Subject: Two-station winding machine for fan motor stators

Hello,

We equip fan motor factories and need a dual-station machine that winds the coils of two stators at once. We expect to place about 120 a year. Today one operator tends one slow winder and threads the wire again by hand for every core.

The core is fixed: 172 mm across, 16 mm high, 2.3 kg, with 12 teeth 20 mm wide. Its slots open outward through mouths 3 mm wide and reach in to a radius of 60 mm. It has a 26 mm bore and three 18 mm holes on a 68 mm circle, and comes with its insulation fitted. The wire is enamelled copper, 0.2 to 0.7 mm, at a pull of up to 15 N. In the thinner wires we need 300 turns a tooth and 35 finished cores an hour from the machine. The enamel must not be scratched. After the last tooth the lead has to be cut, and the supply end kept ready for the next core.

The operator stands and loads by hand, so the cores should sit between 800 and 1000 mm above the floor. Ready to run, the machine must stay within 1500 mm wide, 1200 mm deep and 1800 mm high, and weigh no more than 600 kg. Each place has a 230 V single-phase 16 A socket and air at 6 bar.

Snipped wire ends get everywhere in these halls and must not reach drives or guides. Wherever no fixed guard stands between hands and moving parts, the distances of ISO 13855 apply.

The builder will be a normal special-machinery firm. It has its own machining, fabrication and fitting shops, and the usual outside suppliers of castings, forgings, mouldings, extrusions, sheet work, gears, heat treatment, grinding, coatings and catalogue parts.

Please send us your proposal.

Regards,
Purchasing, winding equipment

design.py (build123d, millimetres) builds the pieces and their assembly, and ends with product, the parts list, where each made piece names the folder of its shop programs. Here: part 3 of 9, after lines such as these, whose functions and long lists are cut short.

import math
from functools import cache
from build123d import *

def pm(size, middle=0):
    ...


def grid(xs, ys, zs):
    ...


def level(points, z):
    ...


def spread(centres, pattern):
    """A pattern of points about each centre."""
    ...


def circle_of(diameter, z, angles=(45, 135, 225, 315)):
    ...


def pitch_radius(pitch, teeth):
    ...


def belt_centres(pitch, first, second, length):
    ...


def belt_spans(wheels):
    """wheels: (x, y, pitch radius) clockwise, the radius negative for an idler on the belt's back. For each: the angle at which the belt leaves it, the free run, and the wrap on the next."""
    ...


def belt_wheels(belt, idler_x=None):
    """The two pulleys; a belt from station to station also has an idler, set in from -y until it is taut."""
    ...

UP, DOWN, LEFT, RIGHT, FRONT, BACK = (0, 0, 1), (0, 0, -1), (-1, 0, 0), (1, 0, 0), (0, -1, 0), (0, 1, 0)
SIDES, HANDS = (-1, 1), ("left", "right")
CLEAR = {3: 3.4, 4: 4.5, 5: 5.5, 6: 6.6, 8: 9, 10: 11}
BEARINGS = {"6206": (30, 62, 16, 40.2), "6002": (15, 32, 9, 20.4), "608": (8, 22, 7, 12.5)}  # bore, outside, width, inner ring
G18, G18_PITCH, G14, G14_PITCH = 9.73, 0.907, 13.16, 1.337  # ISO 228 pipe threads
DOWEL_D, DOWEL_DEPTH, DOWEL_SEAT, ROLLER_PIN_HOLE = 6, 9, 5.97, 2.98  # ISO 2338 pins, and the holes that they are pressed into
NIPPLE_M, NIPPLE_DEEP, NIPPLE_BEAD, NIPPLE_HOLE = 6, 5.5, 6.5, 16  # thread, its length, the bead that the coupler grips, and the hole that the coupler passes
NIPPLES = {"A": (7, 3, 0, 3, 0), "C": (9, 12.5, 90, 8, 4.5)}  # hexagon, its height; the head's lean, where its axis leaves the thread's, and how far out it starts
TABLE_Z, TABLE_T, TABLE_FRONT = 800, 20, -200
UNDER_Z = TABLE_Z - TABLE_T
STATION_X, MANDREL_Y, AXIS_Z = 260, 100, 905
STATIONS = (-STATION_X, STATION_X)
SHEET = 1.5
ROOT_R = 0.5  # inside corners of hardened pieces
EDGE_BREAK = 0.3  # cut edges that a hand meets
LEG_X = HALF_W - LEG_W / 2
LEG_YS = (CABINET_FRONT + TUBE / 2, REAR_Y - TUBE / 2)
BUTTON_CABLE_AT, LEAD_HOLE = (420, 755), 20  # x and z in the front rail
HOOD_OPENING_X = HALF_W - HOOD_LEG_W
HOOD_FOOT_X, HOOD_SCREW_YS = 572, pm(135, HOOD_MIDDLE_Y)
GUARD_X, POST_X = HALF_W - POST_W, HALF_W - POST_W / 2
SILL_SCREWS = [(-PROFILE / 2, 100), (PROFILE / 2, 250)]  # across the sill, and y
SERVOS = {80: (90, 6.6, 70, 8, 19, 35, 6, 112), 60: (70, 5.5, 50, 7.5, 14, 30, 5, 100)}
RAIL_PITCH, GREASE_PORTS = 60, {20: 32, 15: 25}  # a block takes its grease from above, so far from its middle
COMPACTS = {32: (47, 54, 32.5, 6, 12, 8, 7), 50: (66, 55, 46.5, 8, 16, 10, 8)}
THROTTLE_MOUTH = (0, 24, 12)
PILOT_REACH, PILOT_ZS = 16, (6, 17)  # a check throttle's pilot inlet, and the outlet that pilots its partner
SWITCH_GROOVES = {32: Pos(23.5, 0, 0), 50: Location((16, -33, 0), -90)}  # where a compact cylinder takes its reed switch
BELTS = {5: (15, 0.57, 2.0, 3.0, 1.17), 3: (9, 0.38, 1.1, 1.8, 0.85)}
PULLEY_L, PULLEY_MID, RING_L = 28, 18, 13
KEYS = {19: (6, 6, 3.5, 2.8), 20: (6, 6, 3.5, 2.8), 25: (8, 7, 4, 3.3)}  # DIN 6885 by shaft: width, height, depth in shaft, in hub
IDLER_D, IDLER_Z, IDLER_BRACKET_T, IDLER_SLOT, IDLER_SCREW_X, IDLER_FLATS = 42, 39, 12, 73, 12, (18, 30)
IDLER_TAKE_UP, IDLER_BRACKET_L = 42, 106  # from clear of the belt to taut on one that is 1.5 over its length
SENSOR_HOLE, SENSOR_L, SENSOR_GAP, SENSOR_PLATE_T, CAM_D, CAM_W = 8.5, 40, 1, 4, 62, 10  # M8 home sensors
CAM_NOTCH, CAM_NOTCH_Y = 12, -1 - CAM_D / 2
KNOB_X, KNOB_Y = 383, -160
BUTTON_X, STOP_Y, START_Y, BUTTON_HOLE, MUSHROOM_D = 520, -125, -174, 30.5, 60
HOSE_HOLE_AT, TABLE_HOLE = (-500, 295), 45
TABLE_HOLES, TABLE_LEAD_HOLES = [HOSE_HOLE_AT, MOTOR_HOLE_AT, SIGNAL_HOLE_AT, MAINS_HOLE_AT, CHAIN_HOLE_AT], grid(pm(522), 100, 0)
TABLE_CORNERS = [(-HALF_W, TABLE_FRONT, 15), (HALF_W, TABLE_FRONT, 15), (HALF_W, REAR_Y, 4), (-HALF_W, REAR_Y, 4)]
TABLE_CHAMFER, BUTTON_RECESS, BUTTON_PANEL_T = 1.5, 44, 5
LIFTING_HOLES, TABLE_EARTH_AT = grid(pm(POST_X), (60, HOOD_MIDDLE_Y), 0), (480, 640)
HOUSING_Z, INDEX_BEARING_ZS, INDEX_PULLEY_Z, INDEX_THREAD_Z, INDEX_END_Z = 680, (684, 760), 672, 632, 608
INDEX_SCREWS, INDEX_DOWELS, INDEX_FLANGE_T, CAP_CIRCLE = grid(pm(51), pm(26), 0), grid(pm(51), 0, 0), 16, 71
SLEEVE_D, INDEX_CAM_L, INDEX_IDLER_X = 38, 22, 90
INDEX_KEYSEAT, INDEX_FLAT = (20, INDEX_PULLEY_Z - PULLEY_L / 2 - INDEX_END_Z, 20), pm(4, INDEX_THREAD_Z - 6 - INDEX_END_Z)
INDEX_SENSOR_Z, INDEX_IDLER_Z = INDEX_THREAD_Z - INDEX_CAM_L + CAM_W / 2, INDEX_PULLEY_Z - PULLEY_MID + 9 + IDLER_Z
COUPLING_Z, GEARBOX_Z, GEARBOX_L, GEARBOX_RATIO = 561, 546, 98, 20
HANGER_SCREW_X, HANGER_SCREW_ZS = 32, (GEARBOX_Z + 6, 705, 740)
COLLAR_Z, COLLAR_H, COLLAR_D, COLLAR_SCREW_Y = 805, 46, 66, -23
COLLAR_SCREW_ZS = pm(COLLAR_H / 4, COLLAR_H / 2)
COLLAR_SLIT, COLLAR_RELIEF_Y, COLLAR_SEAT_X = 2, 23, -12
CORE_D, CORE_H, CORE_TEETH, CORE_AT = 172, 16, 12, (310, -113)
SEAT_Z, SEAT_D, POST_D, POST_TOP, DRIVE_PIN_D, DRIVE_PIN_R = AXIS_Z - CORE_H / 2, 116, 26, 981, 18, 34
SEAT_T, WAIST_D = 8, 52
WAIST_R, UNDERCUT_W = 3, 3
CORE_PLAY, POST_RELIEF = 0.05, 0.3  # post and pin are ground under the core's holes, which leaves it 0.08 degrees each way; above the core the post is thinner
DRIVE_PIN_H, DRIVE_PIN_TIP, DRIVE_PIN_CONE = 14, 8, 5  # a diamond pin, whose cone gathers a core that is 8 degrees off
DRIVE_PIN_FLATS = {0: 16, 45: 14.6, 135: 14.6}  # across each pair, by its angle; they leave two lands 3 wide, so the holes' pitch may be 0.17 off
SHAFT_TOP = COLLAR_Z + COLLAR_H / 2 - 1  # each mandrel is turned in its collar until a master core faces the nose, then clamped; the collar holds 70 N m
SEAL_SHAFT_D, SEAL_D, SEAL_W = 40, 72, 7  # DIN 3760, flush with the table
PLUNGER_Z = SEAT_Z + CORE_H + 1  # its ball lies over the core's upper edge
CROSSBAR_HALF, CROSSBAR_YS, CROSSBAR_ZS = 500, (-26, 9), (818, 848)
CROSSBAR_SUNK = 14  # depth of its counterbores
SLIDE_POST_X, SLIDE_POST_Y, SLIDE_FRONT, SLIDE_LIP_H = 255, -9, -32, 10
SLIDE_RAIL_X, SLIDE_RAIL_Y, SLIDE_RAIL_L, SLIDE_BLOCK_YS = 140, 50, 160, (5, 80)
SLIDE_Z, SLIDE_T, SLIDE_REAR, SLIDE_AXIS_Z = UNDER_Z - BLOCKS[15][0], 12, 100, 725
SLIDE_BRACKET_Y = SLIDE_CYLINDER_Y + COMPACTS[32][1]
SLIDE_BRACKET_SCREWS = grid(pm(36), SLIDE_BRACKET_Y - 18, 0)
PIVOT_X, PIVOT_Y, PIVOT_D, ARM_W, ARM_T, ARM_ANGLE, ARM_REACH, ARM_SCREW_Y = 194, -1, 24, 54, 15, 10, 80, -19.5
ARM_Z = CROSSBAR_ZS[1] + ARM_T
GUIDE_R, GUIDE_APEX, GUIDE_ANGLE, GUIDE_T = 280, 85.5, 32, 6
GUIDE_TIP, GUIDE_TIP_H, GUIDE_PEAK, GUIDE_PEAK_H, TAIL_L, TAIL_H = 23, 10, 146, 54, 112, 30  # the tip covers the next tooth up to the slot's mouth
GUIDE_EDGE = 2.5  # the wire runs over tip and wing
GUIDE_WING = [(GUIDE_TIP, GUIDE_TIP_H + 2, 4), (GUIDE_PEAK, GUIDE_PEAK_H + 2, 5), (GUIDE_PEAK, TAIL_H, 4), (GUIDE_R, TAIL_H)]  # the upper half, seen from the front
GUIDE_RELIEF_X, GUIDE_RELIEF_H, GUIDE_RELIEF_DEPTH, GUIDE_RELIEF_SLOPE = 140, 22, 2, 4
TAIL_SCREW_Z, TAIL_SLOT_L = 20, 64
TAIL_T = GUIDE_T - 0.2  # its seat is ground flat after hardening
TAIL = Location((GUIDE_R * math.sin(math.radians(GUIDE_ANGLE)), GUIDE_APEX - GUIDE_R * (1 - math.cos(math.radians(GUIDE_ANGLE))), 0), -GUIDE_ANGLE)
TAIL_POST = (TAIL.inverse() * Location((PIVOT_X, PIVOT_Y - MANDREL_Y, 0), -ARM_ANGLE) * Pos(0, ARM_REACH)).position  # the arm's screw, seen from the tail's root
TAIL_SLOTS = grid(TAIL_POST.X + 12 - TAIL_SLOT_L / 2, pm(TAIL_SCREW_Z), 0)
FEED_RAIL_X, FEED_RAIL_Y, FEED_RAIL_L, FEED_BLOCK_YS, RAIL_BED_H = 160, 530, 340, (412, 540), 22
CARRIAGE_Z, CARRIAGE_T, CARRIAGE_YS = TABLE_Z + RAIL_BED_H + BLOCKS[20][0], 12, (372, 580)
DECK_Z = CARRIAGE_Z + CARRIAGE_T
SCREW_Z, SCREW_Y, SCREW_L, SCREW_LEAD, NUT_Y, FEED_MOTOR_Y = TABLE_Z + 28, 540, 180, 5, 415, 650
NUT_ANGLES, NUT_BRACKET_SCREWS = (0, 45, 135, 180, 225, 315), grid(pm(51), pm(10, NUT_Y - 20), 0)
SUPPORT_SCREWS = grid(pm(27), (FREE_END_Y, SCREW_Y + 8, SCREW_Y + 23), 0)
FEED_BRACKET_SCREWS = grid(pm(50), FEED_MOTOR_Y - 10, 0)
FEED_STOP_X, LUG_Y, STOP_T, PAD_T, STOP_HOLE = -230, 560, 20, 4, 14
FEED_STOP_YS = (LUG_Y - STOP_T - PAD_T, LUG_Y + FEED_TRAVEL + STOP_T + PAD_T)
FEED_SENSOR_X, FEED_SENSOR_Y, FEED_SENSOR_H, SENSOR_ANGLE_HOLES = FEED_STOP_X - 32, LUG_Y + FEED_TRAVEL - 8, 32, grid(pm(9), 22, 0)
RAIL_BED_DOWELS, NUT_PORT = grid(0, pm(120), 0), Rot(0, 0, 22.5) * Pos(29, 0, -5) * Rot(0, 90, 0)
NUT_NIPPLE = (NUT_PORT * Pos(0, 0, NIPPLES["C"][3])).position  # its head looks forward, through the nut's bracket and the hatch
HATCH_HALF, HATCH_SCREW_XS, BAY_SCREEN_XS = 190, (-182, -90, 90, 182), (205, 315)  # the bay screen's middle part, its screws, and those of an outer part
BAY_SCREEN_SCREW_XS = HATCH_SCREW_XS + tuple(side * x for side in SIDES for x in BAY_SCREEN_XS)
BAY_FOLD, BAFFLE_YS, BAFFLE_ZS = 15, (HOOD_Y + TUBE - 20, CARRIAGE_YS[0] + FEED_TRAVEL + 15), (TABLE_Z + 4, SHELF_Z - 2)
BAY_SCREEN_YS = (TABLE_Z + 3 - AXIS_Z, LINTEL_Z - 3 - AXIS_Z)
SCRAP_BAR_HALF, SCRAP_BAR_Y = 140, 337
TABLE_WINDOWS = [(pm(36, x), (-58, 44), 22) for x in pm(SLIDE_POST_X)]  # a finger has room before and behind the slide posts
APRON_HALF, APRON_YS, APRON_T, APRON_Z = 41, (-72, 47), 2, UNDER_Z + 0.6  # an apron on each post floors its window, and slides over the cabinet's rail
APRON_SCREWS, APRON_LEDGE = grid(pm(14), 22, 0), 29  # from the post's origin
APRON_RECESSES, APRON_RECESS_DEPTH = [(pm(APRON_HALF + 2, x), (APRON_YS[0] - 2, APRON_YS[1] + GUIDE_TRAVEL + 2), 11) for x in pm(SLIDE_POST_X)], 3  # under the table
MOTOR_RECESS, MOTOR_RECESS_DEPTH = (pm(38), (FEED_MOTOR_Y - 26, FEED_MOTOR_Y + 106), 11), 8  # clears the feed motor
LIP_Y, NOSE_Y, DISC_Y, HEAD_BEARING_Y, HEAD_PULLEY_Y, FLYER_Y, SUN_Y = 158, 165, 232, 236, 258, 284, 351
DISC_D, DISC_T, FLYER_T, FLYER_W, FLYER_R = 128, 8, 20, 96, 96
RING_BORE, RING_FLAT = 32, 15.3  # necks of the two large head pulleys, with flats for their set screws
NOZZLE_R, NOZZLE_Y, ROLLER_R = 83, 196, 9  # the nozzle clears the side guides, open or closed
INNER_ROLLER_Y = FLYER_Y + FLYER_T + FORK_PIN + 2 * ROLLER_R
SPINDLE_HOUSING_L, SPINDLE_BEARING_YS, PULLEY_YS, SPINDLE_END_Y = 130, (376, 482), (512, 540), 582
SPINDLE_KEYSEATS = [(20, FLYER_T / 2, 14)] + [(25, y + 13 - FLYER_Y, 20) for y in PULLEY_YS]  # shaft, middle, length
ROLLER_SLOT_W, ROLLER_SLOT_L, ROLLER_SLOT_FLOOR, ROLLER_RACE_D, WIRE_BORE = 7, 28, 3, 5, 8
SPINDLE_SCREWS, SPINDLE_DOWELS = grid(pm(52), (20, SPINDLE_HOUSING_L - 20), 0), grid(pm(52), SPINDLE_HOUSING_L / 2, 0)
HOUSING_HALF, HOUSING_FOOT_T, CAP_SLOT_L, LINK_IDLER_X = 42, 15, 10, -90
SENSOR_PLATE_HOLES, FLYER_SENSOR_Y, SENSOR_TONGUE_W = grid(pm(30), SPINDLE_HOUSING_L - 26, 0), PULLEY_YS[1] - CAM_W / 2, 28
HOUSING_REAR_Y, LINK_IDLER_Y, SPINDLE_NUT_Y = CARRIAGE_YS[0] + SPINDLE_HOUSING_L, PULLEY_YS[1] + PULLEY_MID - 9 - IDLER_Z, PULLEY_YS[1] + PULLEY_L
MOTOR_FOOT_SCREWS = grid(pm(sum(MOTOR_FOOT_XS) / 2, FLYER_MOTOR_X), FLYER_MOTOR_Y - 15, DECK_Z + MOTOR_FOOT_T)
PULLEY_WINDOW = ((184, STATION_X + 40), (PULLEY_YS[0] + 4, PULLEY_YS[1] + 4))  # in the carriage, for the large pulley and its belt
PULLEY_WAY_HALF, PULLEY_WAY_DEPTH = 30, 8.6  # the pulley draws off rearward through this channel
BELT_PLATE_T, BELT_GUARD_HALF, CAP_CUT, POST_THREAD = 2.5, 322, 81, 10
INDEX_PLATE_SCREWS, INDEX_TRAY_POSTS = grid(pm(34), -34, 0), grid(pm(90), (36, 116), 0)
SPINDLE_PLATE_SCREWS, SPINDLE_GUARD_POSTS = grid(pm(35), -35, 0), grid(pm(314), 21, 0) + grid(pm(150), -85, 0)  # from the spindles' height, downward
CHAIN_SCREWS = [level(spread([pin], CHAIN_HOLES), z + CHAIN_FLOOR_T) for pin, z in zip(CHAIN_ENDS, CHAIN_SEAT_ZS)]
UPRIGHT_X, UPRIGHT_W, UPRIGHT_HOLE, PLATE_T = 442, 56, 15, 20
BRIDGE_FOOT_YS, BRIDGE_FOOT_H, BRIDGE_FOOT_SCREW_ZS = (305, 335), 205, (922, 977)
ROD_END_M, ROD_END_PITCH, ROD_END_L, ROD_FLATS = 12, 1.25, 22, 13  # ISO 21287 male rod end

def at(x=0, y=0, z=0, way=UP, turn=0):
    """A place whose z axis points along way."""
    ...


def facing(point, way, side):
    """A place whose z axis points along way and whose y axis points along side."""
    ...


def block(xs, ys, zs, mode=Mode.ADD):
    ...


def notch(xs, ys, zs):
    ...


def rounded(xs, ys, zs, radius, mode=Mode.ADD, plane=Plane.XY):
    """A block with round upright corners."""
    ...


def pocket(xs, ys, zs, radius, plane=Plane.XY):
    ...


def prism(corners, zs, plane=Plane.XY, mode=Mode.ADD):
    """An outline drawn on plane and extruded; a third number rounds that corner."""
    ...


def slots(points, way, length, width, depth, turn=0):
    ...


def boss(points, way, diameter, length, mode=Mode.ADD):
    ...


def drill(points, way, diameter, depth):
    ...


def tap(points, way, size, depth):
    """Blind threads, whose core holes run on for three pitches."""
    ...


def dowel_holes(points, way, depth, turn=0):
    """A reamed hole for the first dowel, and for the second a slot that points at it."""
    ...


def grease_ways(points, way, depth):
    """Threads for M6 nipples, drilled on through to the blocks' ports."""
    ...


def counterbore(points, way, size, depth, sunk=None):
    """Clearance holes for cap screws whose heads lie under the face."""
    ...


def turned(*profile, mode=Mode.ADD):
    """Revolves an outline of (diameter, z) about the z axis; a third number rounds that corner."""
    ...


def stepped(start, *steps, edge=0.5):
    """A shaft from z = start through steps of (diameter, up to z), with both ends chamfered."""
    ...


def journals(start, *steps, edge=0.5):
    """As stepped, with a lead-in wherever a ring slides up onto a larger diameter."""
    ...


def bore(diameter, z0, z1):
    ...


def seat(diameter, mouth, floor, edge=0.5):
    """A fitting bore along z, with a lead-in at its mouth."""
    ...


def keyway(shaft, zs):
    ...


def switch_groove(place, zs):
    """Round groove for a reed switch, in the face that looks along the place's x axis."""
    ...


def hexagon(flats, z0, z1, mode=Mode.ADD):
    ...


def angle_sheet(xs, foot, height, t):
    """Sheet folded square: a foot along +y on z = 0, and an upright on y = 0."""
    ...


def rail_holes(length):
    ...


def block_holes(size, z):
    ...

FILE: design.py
def cylinder_holes(size, z):
    return grid(pm(COMPACTS[size][2] / 2), pm(COMPACTS[size][2] / 2), z)


def cylinder_ports(size):
    return grid(0, -COMPACTS[size][0] / 2, (-8.2, 8.2 - COMPACTS[size][1]))


def make_compact_cylinder(size):
    """The rod leaves the face z = 0; the ports face -y."""
    square, length, holes, screw, rod, tap, out = COMPACTS[size]
    with BuildPart() as body:
        rounded(pm(square / 2), pm(square / 2), (-length, 0), 4)
        for x in pm(square / 6):  # grooves for reed switches
            notch(pm(2, x), pm(3, square / 2), (-length, 0))
        switch_groove(SWITCH_GROOVES[size], (-length, 0))
        drill(cylinder_holes(size, 0), DOWN, screw, 2 * screw)
        drill(cylinder_holes(size, -length), UP, screw, 2 * screw)
        drill(cylinder_ports(size), BACK, G18, 7.5)
        bore(rod + 0.2, 16 - length, 0)
    return body.part


def make_compact_rod(size):
    square, length, holes, screw, rod, tap, out = COMPACTS[size]
    with BuildPart() as piston:
        stepped(16 - length, (rod, out))
        bore(tap, out - 16, out)
    return piston.part


def make_cutter_rod():
    square, length, holes, screw, rod, tap, out = COMPACTS[50]
    with BuildPart() as piston:
        stepped(16 - length, (rod, out), (ROD_END_M, out + ROD_END_L))
        for side in SIDES:  # spanner flats
            notch((side * ROD_FLATS / 2, side * rod), pm(rod), (1, out))
    return piston.part


def compact_threads(size):
    square, length, holes, screw = COMPACTS[size][:4]
    return thread(cylinder_holes(size, 0), DOWN, screw, 2 * screw) + thread(cylinder_holes(size, -length), UP, screw, 2 * screw) + thread(cylinder_ports(size), BACK, G18, 7.5, G18_PITCH)


@cache
def make_flow_control():
    """Meter-out elbow, G1/8 to 6 hose, which leaves along +y."""
    with BuildPart() as valve:
        stepped(-6, (G18, 0), (16, 22), (10, 28), (4, 40), (8, 46))
        hexagon(9, 28, 31)
        boss([THROTTLE_MOUTH], FRONT, 14, THROTTLE_MOUTH[1])
    return valve.part


def make_check_throttle(side):
    """A meter-out elbow with a check valve, which the pressure in the cylinder's other hose opens. Its ring with the two pilot ports is turned to that side."""
    with BuildPart() as valve:
        add(make_flow_control())
        boss(grid(0, 0, PILOT_ZS), (side, 0, 0), 9, PILOT_REACH)
    return valve.part


def belt_point(wheels, s, out):
    """The point s along the pitch line, clockwise from where it leaves the first pulley, and out outside it."""
    for (x1, y1, r1), (x2, y2, r2), (leave, run, wrap) in zip(wheels, wheels[1:] + wheels[:1], belt_spans(wheels)):
        if s < run:
            return x1 + (r1 + out) * math.cos(leave) + s * math.sin(leave), y1 + (r1 + out) * math.sin(leave) - s * math.cos(leave)
        if s < run + wrap + 1e-9:
            angle = leave - (s - run) / r2
            return x2 + (r2 + out) * math.cos(angle), y2 + (r2 + out) * math.sin(angle)
        s -= run + wrap


@cache
def make_belt(belt, idler_x=None):
    """belt: pitch, teeth of the pulley at the origin, teeth of the one on +x, length."""
    pitch, first, second, length = belt
    width, land, depth, tooth, back = BELTS[pitch]
    wheels, s = belt_wheels(belt, idler_x), 0
    form = [(-0.47 * tooth, 0.03 - land), (-0.25 * tooth, -land - 0.9 * depth), (0.25 * tooth, -land - 0.9 * depth), (0.47 * tooth, 0.03 - land)]  # straight flanks
    teeth = [(*belt_point(wheels, (n + 0.5) * pitch + u, out), 0) for n in range(length // pitch) for u, out in form]
    with BuildPart() as loop:
        with BuildLine() as outside:
            for leave, run, wrap in belt_spans(wheels):
                points = [belt_point(wheels, s + step, back) for step in (0, run, run + wrap / 2, run + wrap)]
                Line(*points[:2])
                ThreePointArc(*points[1:])
                s += run + wrap
        extrude(Face(outside.wire(), [Wire.make_polygon(teeth)]).moved(Pos(0, 0, -width / 2)), width, dir=UP)
    return loop.part


def pulley_rim(belt, which, z, turn=0, proud=2):
    """Teeth between two flanges that stand proud of them, from z up, in mesh with the belt, whose span lies turn degrees from +x."""
    pitch, teeth = belt[0], belt[1 + which]
    width, land, depth, tooth, back = BELTS[pitch]
    radius, flange, centres = pitch_radius(pitch, teeth) - land, 1.5 if pitch == 5 else 1, belt_centres(*belt)
    x, y = belt_point(belt_wheels(belt), (centres // pitch + 1.5) * pitch if which else belt[3] - pitch / 2, 0)
    with BuildSketch(Plane.XY.offset(z + flange)) as rim:
        Circle(radius)
        with PolarLocations(radius, teeth, turn + math.degrees(math.atan2(y, x - which * centres))):
            SlotOverall(2.16 * depth, 1.05 * tooth, mode=Mode.SUBTRACT)
    extrude(rim.sketch, width + 2)
    boss(grid(0, 0, (z, z + flange + width + 2)), UP, round(2 * (radius + proud)), flange)


@cache
def make_keyed_pulley(belt, which, shaft, hub):
    with BuildPart() as pulley:
        pulley_rim(belt, which, 8)
        boss([(0, 0, 0)], UP, hub, 8)
        bore(shaft, 0, PULLEY_L)
        keyway(shaft, (0, PULLEY_L))
        drill([(0, 0, 4)], RIGHT, 5, hub)
    return pulley.part


def pulley_entry(teeth, shaft, hub, grams):
    return bought(f"timing pulley HTD 5M, {teeth} teeth, 15 mm belt, bore {shaft}, keyway", "aluminium 6061", "aluminium", grams, threads=thread([(shaft / 2, 0, 4)], RIGHT, 5, (hub - shaft) / 2))


def key_place(shaft, z):
    return facing((0, shaft / 2 - KEYS[shaft][2], z), BACK, RIGHT)


def keyseat(shaft, z, length, side=1):
    slots([(0, side * shaft / 2, z)], (0, -side, 0), length, KEYS[shaft][0], KEYS[shaft][2], 90)


# ---------------------------------------------------------------- table

def make_table():
    """Its top is z = 0."""
    with BuildPart() as table:
        prism(TABLE_CORNERS, (-TABLE_T, 0))
        chamfer(table.edges().group_by(Axis.Z)[-1], TABLE_CHAMFER)
        chamfer(table.edges().group_by(Axis.Z)[0], EDGE_BREAK)
        for xs, ys, radius in TABLE_WINDOWS:
            pocket(xs, ys, (-TABLE_T, 0), radius)
        chamfer(table.faces().sort_by(Axis.Z)[-1].inner_wires().edges(), EDGE_BREAK)
        counterbore(grid(pm(LEG_X), LEG_YS, 0), DOWN, 10, TABLE_T)
        drill(grid(pm(KNOB_X), KNOB_Y, 0), DOWN, 10, TABLE_T)
        drill(grid(BUTTON_X, (STOP_Y, START_Y), 0), DOWN, BUTTON_HOLE, TABLE_T)
        drill(grid(BUTTON_X, (STOP_Y, START_Y), -BUTTON_PANEL_T), DOWN, BUTTON_RECESS, TABLE_T)
        drill(grid(STATIONS, MANDREL_Y, 0), DOWN, SEAL_D, TABLE_T)
        for xs, ys, radius in APRON_RECESSES:
            pocket(xs, ys, (-TABLE_T, APRON_RECESS_DEPTH - TABLE_T), radius)
        pocket(*MOTOR_RECESS[:2], (-MOTOR_RECESS_DEPTH, 0), MOTOR_RECESS[2])
        drill(level(TABLE_HOLES, 0), DOWN, TABLE_HOLE, TABLE_T)
        drill(TABLE_LEAD_HOLES, DOWN, LEAD_HOLE, TABLE_T)
        drill(grid(pm(UPRIGHT_HOLE, -UPRIGHT_X) + pm(UPRIGHT_HOLE, UPRIGHT_X), sum(BRIDGE_FOOT_YS) / 2, 0), DOWN, CLEAR[8], TABLE_T)
        # from below
        tap(spread(grid(STATIONS, MANDREL_Y, -TABLE_T), INDEX_SCREWS) + level(SLIDE_BRACKET_SCREWS, -TABLE_T), UP, 8, 12)
        tap(grid(pm(SLIDE_RAIL_X), [SLIDE_RAIL_Y + y for y in rail_holes(SLIDE_RAIL_L)], -TABLE_T), UP, 4, 10)
        tap([(*TABLE_EARTH_AT, -TABLE_T)], UP, 6, 12)
        drill(spread(grid(STATIONS, MANDREL_Y, -TABLE_T), INDEX_DOWELS), UP, DOWEL_SEAT, DOWEL_DEPTH)
        # dowels of the rail beds, and threads right through
        drill(spread(grid(pm(FEED_RAIL_X), FEED_RAIL_Y, 0), RAIL_BED_DOWELS), DOWN, DOWEL_SEAT, DOWEL_DEPTH)
        drill(grid(pm(FEED_RAIL_X), [FEED_RAIL_Y + y for y in rail_holes(FEED_RAIL_L)], 0) + grid(pm(SCRAP_BAR_HALF - 20), SCRAP_BAR_Y, 0), DOWN, 5, TABLE_T)
        drill([(FEED_SENSOR_X - v, FEED_SENSOR_Y + u, 0) for u, v, w in SENSOR_ANGLE_HOLES], DOWN, 5, TABLE_T)
        drill(SUPPORT_SCREWS + FEED_BRACKET_SCREWS + grid(pm(STOP_HOLE, FEED_STOP_X), FEED_STOP_YS, 0), DOWN, 6, TABLE_T)
        drill(grid(pm(HOOD_FOOT_X), HOOD_SCREW_YS, 0) + [(x + u, y, 0) for x in pm(POST_X) for u, y in SILL_SCREWS], DOWN, 8, TABLE_T)
        drill(LIFTING_HOLES, DOWN, 12, TABLE_T)  # for eye bolts
        tap(level(CHAIN_SCREWS[0], 0), DOWN, 4, 10)
    return table.part


def make_table_knob():
    with BuildPart() as knob:
        stepped(-14, (10, 0), (20, 12), (32, 28), edge=1.5)
        drill(circle_of(36, 12, range(0, 360, 30)), UP, 6, 16)
    return knob.part


def make_button_bezel(diameter, height):
    with BuildPart() as bezel:
        stepped(-24, (30, 0), (diameter, height), edge=1.5)
        bore(diameter - 8, 1, height)
        bore(16.2, -24, 1)
    return bezel.part


def make_stop_mushroom():
    with BuildPart() as head:
        with BuildSketch(Plane.XZ):
            with BuildLine():
                Polyline((0, 30), (0, -15), (8, -15), (8, 5), (19.8, 5), (19.8, 18), (MUSHROOM_D / 2, 18), (MUSHROOM_D / 2, 23))
                RadiusArc((MUSHROOM_D / 2, 23), (0, 30), -68)
            make_face()
        revolve(axis=Axis.Z)
    return head.part


def make_start_cap():
    with BuildPart() as cap:
        stepped(-15, (16, 4), (37.6, 10), edge=1)
    return cap.part


def make_contact_block():
    with BuildPart() as contacts:
        boss([(0, 0, -5)], DOWN, 40, 21)
        rounded(pm(24), pm(16), (-62, -26), 2)
        notch(pm(1), pm(16), (-62, -36))
        drill(grid(pm(13), -16, (-42, -54)), BACK, 7, 4)
        bore(30, -25, 0)
    return contacts.part


def core_slots(z0, z1, lining=0, mode=Mode.SUBTRACT):
    """The slots between teeth 20 wide; where they are cut, each has its mouth."""
    half = math.pi / CORE_TEETH
    with BuildSketch(Plane.XY.offset(z0)) as outline:
        with PolarLocations(0, CORE_TEETH, 180 / CORE_TEETH):
            side = [(r, r * math.tan(half) - (10 + lining) / math.cos(half)) for r in (60 + lining, 79 - lining)] + [(82 - lining, 1.5)]
            side += [(CORE_D / 2 + 1, 1.5)] if mode == Mode.SUBTRACT else []
            Polygon(*[(x, -y) for x, y in side], *side[::-1], align=None)
    extrude(outline.sketch, z1 - z0, mode=mode)


def make_stator_core():
    with BuildPart() as core:
        boss([(0, 0, 0)], UP, CORE_D, CORE_H)
        bore(POST_D, 0, CORE_H)
        drill(circle_of(2 * DRIVE_PIN_R, 0, (0, 120, 240)), UP, DRIVE_PIN_D, CORE_H)
        core_slots(0, CORE_H)
    return core.part


def make_stator_insulator():
    with BuildPart() as insulator:
        boss([(0, 0, 0)], UP, CORE_D - 2, 4)
        bore(CORE_D - 12, 1.5, 4)
        boss([(0, 0, 0)], UP, 114, 4)
        bore(102, 0, 4)
        core_slots(-CORE_H, 0, mode=Mode.ADD)
        core_slots(-CORE_H, 4, 0.8)
    return insulator.part


# ---------------------------------------------------------------- index units

def make_index_housing():
    height = UNDER_Z - HOUSING_Z
    with BuildPart() as housing:
        block(pm(40), pm(40), (0, height))
        block(pm(62), pm(40), (height - INDEX_FLANGE_T, height))
        seat(62, 0, height - 4)  # H7 for two 6206
        bore(54, 0, height)
        drill(level(INDEX_SCREWS, height), DOWN, CLEAR[8], INDEX_FLANGE_T)
        dowel_holes(level(INDEX_DOWELS, height), DOWN, DOWEL_DEPTH)
        tap(circle_of(CAP_CIRCLE, 0) + INDEX_PLATE_SCREWS, UP, 4, 12)
        tap(grid(pm(HANGER_SCREW_X), 40, [z - HOUSING_Z for z in HANGER_SCREW_ZS[1:]]), FRONT, 6, 14)
    return housing.part


def make_bearing_spacer(faces):
    """Between the outer rings of two 6206, which start at these faces."""
    with BuildPart() as spacer:
        stepped(0, (61.9, faces[1] - faces[0] - 16))
        bore(54, 0, faces[1] - faces[0])
    return spacer.part


def make_sleeve(shaft, length):
    """It passes the lock nut's thrust to the inner ring, and runs in the cap as a gap seal."""
    with BuildPart() as sleeve:
        stepped(0, (SLEEVE_D, length))
        seat(shaft + 0.05, 0, length)
    return sleeve.part


def make_index_sleeve():
    return make_sleeve(20, INDEX_BEARING_ZS[0] - INDEX_PULLEY_Z)


def make_spindle_sleeve():
    return make_sleeve(25, PULLEY_YS[0] - SPINDLE_BEARING_YS[1] - 16)

def make_seal_sleeve():
    """It stands on the upper bearing's inner ring and runs in the table's seal; the collar stands on it, and so the mandrel keeps its height."""
    length = COLLAR_Z - INDEX_BEARING_ZS[1] - BEARINGS["6206"][2]
    with BuildPart() as sleeve:
        stepped(0, (SEAL_SHAFT_D, length), edge=1)
        seat(30.05, 0, length)
    return sleeve.part


def make_shaft_seal():
    """Its closed face is z = 0."""
    with BuildPart() as seal:
        stepped(-SEAL_W, (SEAL_D, 0))
        bore(SEAL_D - 5, -SEAL_W, -2)
        boss([(0, 0, 0)], DOWN, SEAL_SHAFT_D + 6, SEAL_W - 1)
        turned((SEAL_SHAFT_D + 3, -SEAL_W), (SEAL_SHAFT_D, 2 - SEAL_W), (SEAL_SHAFT_D, 2.5 - SEAL_W), (SEAL_SHAFT_D + 2, -2), (SEAL_SHAFT_D, -0.5), (SEAL_SHAFT_D, 0), mode=Mode.SUBTRACT)
    return seal.part


@cache
def make_bearing_cap():
    with BuildPart() as cap:
        stepped(-4, (61.95, 0), (80, 6))
        bore(50, -4, 1)
        bore(SLEEVE_D + 1, 0, 6)
        drill(circle_of(CAP_CIRCLE, 0), UP, CLEAR[4], 6)
    return cap.part


def make_index_shaft():
    low, high = INDEX_BEARING_ZS
    nut = INDEX_PULLEY_Z - PULLEY_L
    steps = [(16, INDEX_THREAD_Z), (20, nut - 1), (18.4, nut + 1.5), (20, low + 1), (30, low + 14), (29.4, low + 16), (36, high), (29.4, high + 2), (30, SHAFT_TOP)]
    with BuildPart() as shaft:
        journals(0, *[(d, z - INDEX_END_Z) for d, z in steps])  # 30 k5 for two 6206
        keyseat(*INDEX_KEYSEAT, -1)
        notch((7, 8), pm(8), INDEX_FLAT)  # flat for the cam's set screw
    return shaft.part


def cam_body(shaft, length):
    """A rim whose notch marks home; the hole opposite balances it."""
    journals(0, (SLEEVE_D, length - CAM_W), (CAM_D, length))
    seat(shaft, 0, length)
    drill([(0, CAM_NOTCH_Y, length)], DOWN, CAM_NOTCH, CAM_W)
    drill([(0, 25, length)], DOWN, 8, CAM_W)


def make_index_cam():
    with BuildPart() as cam:
        cam_body(16, INDEX_CAM_L)
        drill([(0, 0, 6)], RIGHT, 5, SLEEVE_D / 2)
    return cam.part


def make_sensor_hanger():
    """On the back of the left index housing, y = 0 at that one's foot; it carries the home sensor and the idler."""
    top, arm, sensor = [z - HOUSING_Z for z in (HANGER_SCREW_ZS[-1] + 12, INDEX_IDLER_Z + IDLER_BRACKET_T / 2, INDEX_SENSOR_Z)]
    tip = INDEX_IDLER_X + 24
    corners = [(-44, top), (44, top), (44, arm + 16), (tip, arm + 16), (tip, arm - 16), (14, arm - 16), (14, sensor - 14), (-14, sensor - 14), (-14, arm - 16), (-44, arm - 16)]
    with BuildPart() as hanger:
        prism([(x, y, 5) for x, y in corners], (-SENSOR_PLATE_T, 0))
        drill(grid(pm(HANGER_SCREW_X), [z - HOUSING_Z for z in HANGER_SCREW_ZS[1:]], 0) + grid(pm(IDLER_SCREW_X, INDEX_IDLER_X), arm, 0), DOWN, CLEAR[6], SENSOR_PLATE_T)
        drill([(0, sensor, 0)], DOWN, SENSOR_HOLE, SENSOR_PLATE_T)
    return hanger.part


def make_idler_bracket():
    """Its foot is y = 0; the axle is set along the slot, on the face z = 0."""
    with BuildPart() as bracket:
        prism([(-20, 0), (20, 0), (20, -IDLER_BRACKET_L, 6), (-20, -IDLER_BRACKET_L, 6)], (-IDLER_BRACKET_T, 0))
        slots([(0, -IDLER_SLOT, 0)], DOWN, CLEAR[8] + IDLER_TAKE_UP, CLEAR[8], IDLER_BRACKET_T, 90)
        tap(grid(pm(IDLER_SCREW_X), 0, -IDLER_BRACKET_T / 2), FRONT, 6, 14)
    return bracket.part


def make_idler_axle():
    with BuildPart() as axle:
        journals(0, (20, IDLER_Z), (14.4, IDLER_Z + 2), (15, IDLER_Z + 18), (14.3, IDLER_Z + 19.1), (15, IDLER_Z + 21.5))  # 15 h6 for two 6002
        tap([(0, 0, 0)], UP, 8, 14)
        for side in SIDES:  # spanner flats
            notch((side * 8.5, side * 10), pm(10), IDLER_FLATS)
    return axle.part


def make_idler_roller():
    """z = 0 is the floor of its bearing seat."""
    with BuildPart() as roller:
        stepped(-2, (IDLER_D, 22), edge=1)
        seat(32, 22, 0)  # N7 for two 6002
        bore(33.7, 18, 19.3)  # DIN 472
        bore(27, -2, 0)
    return roller.part


def make_bore_circlip(groove, inside, thickness):
    with BuildPart() as clip:
        boss([(0, 0, 0)], UP, groove, thickness)
        bore(inside, 0, thickness)
        notch(pm(3), (0, groove), (0, thickness))
    return clip.part


def make_clamp_collar():
    with BuildPart() as collar:
        stepped(0, (COLLAR_D, COLLAR_H), edge=1.5)
        seat(30, 0, COLLAR_H)
        seat(30, COLLAR_H, 0)
        notch(pm(COLLAR_SLIT / 2), (-COLLAR_D / 2, 0), (0, COLLAR_H))
        notch(pm(COLLAR_SLIT / 2), (COLLAR_RELIEF_Y, COLLAR_D / 2), (0, COLLAR_H))  # lets the halves close
        counterbore(grid(-COLLAR_D / 2, COLLAR_SCREW_Y, COLLAR_SCREW_ZS), RIGHT, 6, COLLAR_D / 2, COLLAR_D / 2 + COLLAR_SEAT_X)
        drill(grid(0, COLLAR_SCREW_Y, COLLAR_SCREW_ZS), RIGHT, 6, COLLAR_D / 2)
    return collar.part


def make_mandrel():
    """z = 0 is the shoulder that stands on the collar."""
    rest, plunger, top = [z - COLLAR_Z - COLLAR_H for z in (SEAT_Z, PLUNGER_Z, POST_TOP)]
    with BuildPart() as mandrel:
        turned((28, -23), (30, -22), (30, -UNDERCUT_W), (29, 0.5 - UNDERCUT_W), (29, 0, ROOT_R), (COLLAR_D, 0), (COLLAR_D, 3), (WAIST_D, 10), (WAIST_D, rest - SEAT_T, WAIST_R),
               (SEAT_D - 2, rest - SEAT_T), (SEAT_D, rest - SEAT_T + 1), (SEAT_D, rest - 1), (SEAT_D - 2, rest),
               (POST_D - 1, rest, ROOT_R), (POST_D - 1, rest + UNDERCUT_W - 0.5), (POST_D - CORE_PLAY, rest + UNDERCUT_W), (POST_D - CORE_PLAY, plunger + 4),
               (POST_D - POST_RELIEF, plunger + 7), (POST_D - POST_RELIEF, top - 28), (18, top - 14), (18, top - 2), (14, top))
        drill([(-DRIVE_PIN_R, 0, rest)], DOWN, 8, 8)
        drill([(0, POST_D / 2, plunger)], FRONT, 6, POST_D)  # for the two ball plungers that hold the core down with 30 N
    return mandrel.part


def make_ball_plunger():
    with BuildPart() as plunger:
        stepped(-12, (6, 0))
        with Locations((0, 0, -0.75)):
            Sphere(1.75)
    return plunger.part


def make_shoulder_pin(diameter, height, shank, depth):
    with BuildPart() as pin:
        stepped(-depth, (shank + 0.03, -1.5), (shank - 0.4, 0), (diameter, height), edge=1)
    return pin.part


def make_drive_pin():
    """Its two lands lie on the y axis, square to the line from the post."""
    diameter = DRIVE_PIN_D - CORE_PLAY
    with BuildPart() as pin:
        turned((6.03, -SEAT_T), (8.03, 1 - SEAT_T), (8.03, -1.5), (7.6, -1.5), (7.6, 0), (diameter, 0), (diameter, DRIVE_PIN_H - DRIVE_PIN_CONE), (DRIVE_PIN_TIP, DRIVE_PIN_H))
        for angle, across in DRIVE_PIN_FLATS.items():
            with PolarLocations(0, 2, angle):
                notch((across / 2, diameter), pm(diameter), (0, DRIVE_PIN_H))
    return pin.part


def make_arm_pivot():
    return make_shoulder_pin(PIVOT_D, ARM_T - 2, 12, 25)


def make_drive_hanger():
    with BuildPart() as hanger:
        block(pm(40), (0, 15), (0, HANGER_SCREW_ZS[-1] + 12 - GEARBOX_Z))
        drill(grid(pm(HANGER_SCREW_X), 0, [z - GEARBOX_Z for z in HANGER_SCREW_ZS]), BACK, CLEAR[6], 15)
    return hanger.part


def make_gearbox_plate():
    with BuildPart() as plate:
        block(pm(40), pm(40), (0, 12))
        bore(50, 0, 12)  # planetary gearbox, square 60
        drill(circle_of(70, 0), UP, 5, 12)
        tap(grid(pm(HANGER_SCREW_X), 40, 6), FRONT, 6, 13)
    return plate.part


# ---------------------------------------------------------------- side guides

def make_slide_plate():
    """Its top is z = 0."""
    wing, tail = SLIDE_POST_X + 30, SLIDE_RAIL_X + 25
    with BuildPart() as plate:
        half = [(wing, SLIDE_FRONT, 4), (wing, 25, 4), (tail, 25, 10), (tail, SLIDE_REAR, 4)]
        prism(half + [(-x, y, r) for x, y, r in half[::-1]], (-SLIDE_T, 0))
        drill([(x + u, y + v, 0) for x, y, z in grid(pm(SLIDE_RAIL_X), SLIDE_BLOCK_YS, 0) for u, v, w in block_holes(15, 0)], DOWN, CLEAR[4], SLIDE_T)
        drill(grid(pm(16, -SLIDE_POST_X) + pm(16, SLIDE_POST_X), SLIDE_POST_Y, 0), DOWN, CLEAR[8], SLIDE_T)
        drill(grid(pm(17), SLIDE_REAR - 10, 0), DOWN, CLEAR[6], SLIDE_T)
        grease_ways(grid(pm(SLIDE_RAIL_X), [y - GREASE_PORTS[15] for y in SLIDE_BLOCK_YS], -SLIDE_T), UP, SLIDE_T)
    return plate.part


def make_slide_post():
    """The crossbar lies against its lip, and the apron on its ledge."""
    height, lip = CROSSBAR_ZS[0] - SLIDE_Z, CROSSBAR_YS[0] - SLIDE_POST_Y
    with BuildPart() as post:
        rounded(pm(29), (SLIDE_FRONT - SLIDE_POST_Y, 15), (0, height + SLIDE_LIP_H), 8)
        rounded(pm(29), (SLIDE_FRONT - SLIDE_POST_Y, APRON_LEDGE), (0, APRON_Z - SLIDE_Z), 8)
        tap(level(APRON_SCREWS, APRON_Z - SLIDE_Z), DOWN, 4, 8)
        notch(pm(29), (lip, 15), (height, height + SLIDE_LIP_H))
        tap(grid(pm(16), 0, 0), UP, 8, 16)
        tap([(0, 0, height)], DOWN, 10, 20)
    return post.part


def make_slide_apron():
    """It keeps fingers and cut wire ends out of the cabinet."""
    with BuildPart() as apron:
        rounded(pm(APRON_HALF), [y - SLIDE_POST_Y for y in APRON_YS], (0, APRON_T), 11)
        pocket(pm(29.2), (SLIDE_FRONT - SLIDE_POST_Y - 0.2, 15.2), (0, APRON_T), 8.2)
        drill(APRON_SCREWS, UP, CLEAR[4], APRON_T)
    return apron.part


def make_slide_lug():
    with BuildPart() as lug:
        block(pm(25), (-20, 0), (-30, 0))
        tap(grid(pm(17), -10, 0), DOWN, 6, 16)
        drill([(0, 0, SLIDE_AXIS_Z - SLIDE_Z + SLIDE_T)], FRONT, CLEAR[8], 20)
    return lug.part


def make_cylinder_bracket():
    """Its origin lies on the cylinder's rear face."""
    top = UNDER_Z - SLIDE_AXIS_Z
    with BuildPart() as bracket:
        prism([(12, -26), (12, top), (-30, top), (-30, top - 10), (0, top - 10), (0, -26)], pm(48), Plane.YZ)
        drill([(x, 0, z) for x, z, _ in cylinder_holes(32, 0)], BACK, CLEAR[6], 12)
        drill([(x, y - SLIDE_BRACKET_Y, top) for x, y, z in SLIDE_BRACKET_SCREWS], DOWN, CLEAR[8], 10)
    return bracket.part


def make_crossbar():
    height = CROSSBAR_ZS[1] - CROSSBAR_ZS[0]
    with BuildPart() as bar:
        block(pm(CROSSBAR_HALF), CROSSBAR_YS, (0, height))
        chamfer(bar.faces().filter_by(Axis.Z).edges(), 1)
        counterbore(grid(pm(SLIDE_POST_X), SLIDE_POST_Y, height), DOWN, 10, height, CROSSBAR_SUNK)
        drill([(x, PIVOT_Y, 0) for station in STATIONS for x in pm(PIVOT_X, station)], UP, 12, height)
    return bar.part


def make_guide_arm():
    with BuildPart() as arm:
        block(pm(ARM_W / 2), (-27, ARM_REACH + 32), (0, ARM_T))
        chamfer(arm.edges().filter_by(Axis.Z), 2)
        bore(PIVOT_D, 0, ARM_T)
        notch(pm(1.5), (-27, 0), (0, ARM_T))
        counterbore([(ARM_W / 2, ARM_SCREW_Y, ARM_T / 2)], LEFT, 5, ARM_W / 2, 12)
        drill([(0, ARM_SCREW_Y, ARM_T / 2)], LEFT, 5, ARM_W / 2)
        drill([(0, ARM_REACH, 0)], UP, 10, ARM_T)
    return arm.part


def make_guide_post():
    """It turns about its screw at the origin; the guide's tail lies on its front face."""
    face = TAIL_T - TAIL_POST.Y
    with BuildPart() as post:
        prism([(-12, 0), (face + 12, 0), (face + 12, 72), (face, 72), (face, 6, 5.5), (-12, 6)], pm(16), Plane.YZ)
        bore(CLEAR[10], 0, 6)
        drill(grid(0, face, pm(TAIL_SCREW_Z, AXIS_Z - ARM_Z)), BACK, 8, 12)
    return post.part


def make_side_guide():
    """The right-hand one, about the core's centre; turned over, it is the left-hand one."""
    tip, peak = GUIDE_WING[:2]
    wedge = [tip, (2 * peak[0] - tip[0], 2 * peak[1] - tip[1])]
    relief = [(GUIDE_RELIEF_H - 2 * k * GUIDE_RELIEF_SLOPE, k * GUIDE_RELIEF_DEPTH) for k in (-0.5, 1)]
    axis, relief_angle = Axis((0, GUIDE_APEX - GUIDE_R, 0), DOWN), math.degrees(math.asin((GUIDE_RELIEF_X - GUIDE_RELIEF_H / 2) / GUIDE_R))
    with BuildPart() as guide:
        with BuildSketch(Plane.YZ):
            with Locations((GUIDE_APEX + GUIDE_T / 2, 0)):
                Rectangle(GUIDE_T, 3 * GUIDE_PEAK_H)
        revolve(axis=axis, revolution_arc=GUIDE_ANGLE)
        prism(wedge + [(c[0], -c[1], *c[2:]) for c in wedge[::-1]], pm(GUIDE_R), Plane.XZ, Mode.INTERSECT)
        fillet([e for f in guide.faces().sort_by(SortBy.AREA)[-2:] for e in f.edges() if e.center().X < GUIDE_PEAK], GUIDE_EDGE)
        prism(GUIDE_WING + [(c[0], -c[1], *c[2:]) for c in GUIDE_WING[::-1]], pm(GUIDE_R), Plane.XZ, Mode.INTERSECT)
        with BuildSketch(Plane.YZ):  # the relief for the core's rim, and its round end
            Polygon(*[(GUIDE_APEX + y, side * d / 2) for side in SIDES for d, y in relief[::-side]], align=None)
        revolve(axis=axis, revolution_arc=relief_angle, mode=Mode.SUBTRACT)
        with Locations(Pos(axis.position) * Rot(0, 0, -relief_angle) * at(0, GUIDE_R + relief[0][1], 0, BACK)):
            Cone(relief[0][0] / 2, relief[1][0] / 2, relief[1][1] - relief[0][1], align=(Align.CENTER, Align.CENTER, Align.MIN), mode=Mode.SUBTRACT)
        with Locations(TAIL):
            block((0, TAIL_L), (0, GUIDE_T), pm(TAIL_H))
            notch(pm(TAIL_L), (TAIL_T, GUIDE_T + 1), pm(GUIDE_PEAK_H + 4))
        with BuildSketch(Plane(TAIL * at(way=BACK))):
            with Locations(*TAIL_SLOTS):
                SlotOverall(TAIL_SLOT_L, CLEAR[8])
        extrude(amount=GUIDE_T, mode=Mode.SUBTRACT)
    return guide.part


# ---------------------------------------------------------------- feed axis

def make_rail_bed():
    with BuildPart() as bed:
        block(pm(15), pm(FEED_RAIL_L / 2), (0, RAIL_BED_H))
        block((-15, -10), pm(FEED_RAIL_L / 2), (0, RAIL_BED_H + 2.5))  # datum shoulder
        drill(grid(0, rail_holes(FEED_RAIL_L), 0), UP, CLEAR[5], RAIL_BED_H)
        dowel_holes(RAIL_BED_DOWELS, UP, DOWEL_DEPTH, 90)
    return bed.part


def make_carriage():
    """Its top is z = 0 and its front edge y = 0."""
    front, depth = CARRIAGE_YS[0], CARRIAGE_YS[1] - CARRIAGE_YS[0]
    with BuildPart() as plate:
        half = [(STATION_X + 65, 0), (STATION_X + 65, depth, 5), (125, depth, 5), (125, depth - 65, 12)]
        prism(half + [(-c[0], *c[1:]) for c in half[::-1]], (-CARRIAGE_T, 0))
        counterbore([(x + u, y + v - front, 0) for x, y, z in grid(pm(FEED_RAIL_X), FEED_BLOCK_YS, 0) for u, v, w in block_holes(20, 0)], DOWN, 5, CARRIAGE_T)
        counterbore([(x, y - front, 0) for x, y, z in NUT_BRACKET_SCREWS + grid(pm(STOP_HOLE, FEED_STOP_X), LUG_Y, 0)], DOWN, 6, CARRIAGE_T)
        drill([(x + u, v, 0) for x in STATIONS for u, v, w in SPINDLE_SCREWS], DOWN, 8, CARRIAGE_T)
        drill(spread(grid(STATIONS, 0, 0), SPINDLE_DOWELS), DOWN, DOWEL_SEAT, DOWEL_DEPTH - 1)
        grease_ways(grid(pm(FEED_RAIL_X), [y + side * GREASE_PORTS[20] - front for y, side in zip(FEED_BLOCK_YS, SIDES)], 0), DOWN, CARRIAGE_T)
        counterbore(grid(pm(IDLER_SCREW_X, LINK_IDLER_X), LINK_IDLER_Y - IDLER_BRACKET_T / 2 - front, -CARRIAGE_T), UP, 6, CARRIAGE_T)
        drill([(x, y - front, 0) for x, y, z in MOTOR_FOOT_SCREWS], DOWN, 6, CARRIAGE_T)
        pocket(PULLEY_WINDOW[0], [y - front for y in PULLEY_WINDOW[1]], (-CARRIAGE_T, 0), 8)
        notch(pm(PULLEY_WAY_HALF, STATION_X), (PULLEY_YS[1] - front, depth), (-PULLEY_WAY_DEPTH, 0))
        tap(grid(BAY_SCREEN_SCREW_XS, 0, -CARRIAGE_T / 2), BACK, 4, 10)
    return plate.part


def make_ball_screw():
    """z = 0 is the shoulder on the fixed bearing."""
    with BuildPart() as screw:
        stepped(-66, (12, -46), (15, 0), (20, SCREW_L), (15, SCREW_L + 13))
    return screw.part


def make_ball_nut():
    with BuildPart() as nut:
        stepped(-10, (58, 0), (36, 41))
        block(pm(29), pm(22), (-10, 41), Mode.INTERSECT)
        drill(circle_of(47, 0, NUT_ANGLES), DOWN, CLEAR[6], 10)
        bore(20, -10, 41)
        with Locations(NUT_PORT):
            bore(6, -6.5, 0)
    return nut.part


def make_screw_support(zs, hole_zs, opening, cover=0):
    """BK15 or BF15: the axis stands 28 over the foot."""
    with BuildPart() as support:
        block(pm(35), (-28, 10), zs)
        block(pm(20), (-28, 20), zs)
        drill(grid(pm(27), 10, hole_zs), FRONT, CLEAR[6], 38)
        if cover:
            block(pm(19), pm(19), (zs[0] - cover, zs[0]))
        bore(opening, zs[0] - cover, zs[1])
    return support.part


def make_nut_bracket():
    """About the nut's axis, z = 0 under its flange."""
    top = CARRIAGE_Z - SCREW_Z
    with BuildPart() as bracket:
        block(pm(59), (-25, top), (0, 40))
        drill([(NUT_NIPPLE.X, NUT_NIPPLE.Y, 0)], UP, NIPPLE_HOLE + 1, 40)
        notch(pm((NIPPLE_HOLE + 1) / 2, NUT_NIPPLE.X), (NUT_NIPPLE.Y, top), (0, 40))  # the grease gun's way to the nut
        bore(36, 0, 40)  # ball nut 20
        tap(circle_of(47, 0, NUT_ANGLES), UP, 6, 14)
        tap([(x, top, NUT_Y - y) for x, y, z in NUT_BRACKET_SCREWS], FRONT, 6, 14)
    return bracket.part


def make_feed_motor_bracket():
    """About the motor's axis, z = 0 on its flange."""
    foot = TABLE_Z - SCREW_Z
    with BuildPart() as bracket:
        half = [(33, -34), (33, foot, 4.5), (60, foot), (60, foot + 15), (35, foot + 15, 5), (35, 35, 5)]
        prism(half + [(-c[0], *c[1:]) for c in half[::-1]], (0, 20))
        bore(SERVOS[60][2], 0, 20)  # servo 60
        drill(circle_of(SERVOS[60][0], 0), UP, 5, 20)
        drill([(x, foot, FEED_MOTOR_Y - y) for x, y, z in FEED_BRACKET_SCREWS], BACK, CLEAR[6], 15)
    return bracket.part


def make_feed_stop():
    with BuildPart() as stop:
        block(pm(23), pm(STOP_T / 2), (0, 42))
        counterbore(grid(pm(STOP_HOLE), 0, 42), DOWN, 6, 42, 14)
    return stop.part


def make_stop_lug():
    with BuildPart() as lug:
        block(pm(23), pm(STOP_T / 2), (-32, 0))
        tap(grid(pm(STOP_HOLE), 0, 0), DOWN, 6, 14)
    return lug.part


def make_sensor_angle():
    with BuildPart() as angle:
        angle_sheet(pm(18), 32, FEED_SENSOR_H + 13, 3)
        drill(SENSOR_ANGLE_HOLES, UP, CLEAR[5], 3)
        drill([(0, 0, FEED_SENSOR_H)], BACK, SENSOR_HOLE, 3)
    return angle.part


def make_stop_pad():
    with BuildPart() as pad:
        turned((16, 0), (14, PAD_T))
    return pad.part


def bay_sheet(xs, screw_xs):
    """The screen travels with the carriage and closes the hood's opening; y = 0 at the spindles. Its top edge is folded back."""
    low, top = BAY_SCREEN_YS
    prism([(low, 0), (low, SHEET), (top, SHEET, 2 * SHEET), (top, -BAY_FOLD), (top - SHEET, -BAY_FOLD), (top - SHEET, 0, SHEET)], xs, Plane.YZ)
    drill(grid(screw_xs, DECK_Z - CARRIAGE_T / 2 - AXIS_Z, 0), UP, CLEAR[4], SHEET)


def make_right_bay_screen():
    with BuildPart() as screen:
        bay_sheet((HATCH_HALF + 1, HOOD_OPENING_X - 4), BAY_SCREEN_XS)
        drill([(STATION_X, 0, 0)], UP, CAP_CUT, SHEET)
    return screen.part


def make_left_bay_screen():
    with BuildPart() as screen:
        add(make_right_bay_screen())
        mirror(about=Plane.YZ, mode=Mode.REPLACE)
    return screen.part


def make_bay_hatch():
    """It comes out forward between the flyers, and lays their motor open."""
    low = BAY_SCREEN_YS[0]
    with BuildPart() as hatch:
        bay_sheet(pm(HATCH_HALF), HATCH_SCREW_XS)
        drill(grid(pm(FEED_RAIL_X), DECK_Z + NIPPLES["C"][3] - AXIS_Z, 0) + [(NUT_NIPPLE.X, SCREW_Z + NUT_NIPPLE.Y - AXIS_Z, 0)], UP, NIPPLE_HOLE + 1, SHEET)
        for x, half in ((-FEED_RAIL_X, 18), (0, 13), (FEED_RAIL_X, 18)):
            pocket(pm(half, x), (low - 5, low + 39), (0, SHEET), 3)
    return hatch.part


def make_bay_baffle():
    """It lines the bay behind a front leg, so that no gap opens beside the screen as that runs back."""
    with BuildPart() as baffle:
        angle_sheet(pm((BAFFLE_ZS[1] - BAFFLE_ZS[0]) / 2), BAFFLE_YS[1] - BAFFLE_YS[0], BAY_FOLD, SHEET)
    return baffle.part


def make_scrap_bar():
    """Keeps cut wire ends from the ball screw."""
    with BuildPart() as bar:
        block(pm(SCRAP_BAR_HALF), pm(6), (0, 12))
        drill(grid(pm(SCRAP_BAR_HALF - 20), 0, 0), UP, CLEAR[5], 12)
    return bar.part


# ---------------------------------------------------------------- winding spindles
# These pieces lie along z, which points to the machine's rear; the nozzle is on their -y side.

def make_spindle_housing():
    foot = AXIS_Z - DECK_Z
    with BuildPart() as housing:
        block(pm(HOUSING_HALF), (-HOUSING_HALF, foot), (0, SPINDLE_HOUSING_L))
        chamfer(housing.edges().group_by(Axis.Y)[0], 2)
        block(pm(62), (foot - HOUSING_FOOT_T, foot), (0, SPINDLE_HOUSING_L))
        seat(62, 0, SPINDLE_HOUSING_L)  # H7 for two 6206
        seat(62, SPINDLE_HOUSING_L, 0)
        drill([(x, foot, y) for x, y, z in SPINDLE_SCREWS], FRONT, CLEAR[8], HOUSING_FOOT_T)
        dowel_holes([(x, foot, y) for x, y, z in SPINDLE_DOWELS], FRONT, HOUSING_FOOT_T)
        tap([(x, -HOUSING_HALF, y) for x, y, z in SENSOR_PLATE_HOLES], BACK, 4, 10)
        tap(circle_of(CAP_CIRCLE, 0), UP, 4, 12)
        tap(circle_of(CAP_CIRCLE, SPINDLE_HOUSING_L) + level(SPINDLE_PLATE_SCREWS, SPINDLE_HOUSING_L), DOWN, 4, 12)
    return housing.part


def ring_flats(zs):
    for side in SIDES:
        notch((side * RING_FLAT, side * RING_BORE / 2), pm(RING_BORE / 2), zs)


def make_front_cap():
    """Its neck carries the fixed pulley; turning it in its slots sets the head upright."""
    neck = CARRIAGE_YS[0] - SUN_Y
    with BuildPart() as cap:
        stepped(-4, (61.95, 0), (80, 6), (38, neck - RING_L), (31.4, neck - RING_L + 2), (RING_BORE, neck + 1))
        ring_flats((neck - RING_L + 2, neck + 1))
        bore(50, -4, 1)
        bore(26, 0, neck + 1)
        with BuildSketch(), PolarLocations(CAP_CIRCLE / 2, 4, 45):
            SlotOverall(CAP_SLOT_L, CLEAR[4], 90)
        extrude(amount=6, mode=Mode.SUBTRACT)
    return cap.part


def make_spindle():
    """z = 0 is the flyer's front face."""
    front, rear = SPINDLE_BEARING_YS
    steps = [(15, HEAD_BEARING_Y - 1.1), (14.3, HEAD_BEARING_Y), (15, HEAD_BEARING_Y + 16), (14.4, HEAD_BEARING_Y + 18),  # h5 for two lightly loaded 6002, with their circlip: the head draws off by hand
             (18, FLYER_Y - 13), (20, FLYER_Y - 1), (18.4, FLYER_Y + 1.5), (20, FLYER_Y + FLYER_T - 2), (19.4, FLYER_Y + FLYER_T),  # M20 x 1, and the flyer's seat
             (25, front - 2), (30, front + 14), (29.4, front + 16), (36, rear), (29.4, rear + 2), (30, rear + 15),  # k5 for two 6206
             (25, SPINDLE_NUT_Y - 4), (22.7, SPINDLE_NUT_Y - 0.5), (25, SPINDLE_END_Y)]  # the pulleys' seat, and M25 x 1.5
    roller = INNER_ROLLER_Y - FLYER_Y
    with BuildPart() as spindle:
        journals(HEAD_BEARING_Y - 3.5 - FLYER_Y, *[(d, y - FLYER_Y) for d, y in steps])
        turned((0.2, roller - 2.4), (WIRE_BORE, roller), (WIRE_BORE, SPINDLE_END_Y - FLYER_Y), mode=Mode.SUBTRACT)  # the wire's way
        slots([(0, -12.5, roller)], BACK, ROLLER_SLOT_L, ROLLER_SLOT_W, 12.5 + ROLLER_SLOT_FLOOR, 90)
        drill([(-12.5, -ROLLER_R, roller)], RIGHT, ROLLER_PIN_HOLE, 25)
        slots([(7, -ROLLER_R - 2, roller)], RIGHT, 14, 8, 6)  # a flat for the drill to start on
        for sizes in SPINDLE_KEYSEATS:
            keyseat(*sizes)
    return spindle.part


def make_flyer_cam():
    with BuildPart() as cam:
        cam_body(25, PULLEY_L)
        keyway(25, (0, PULLEY_L))
    return cam.part
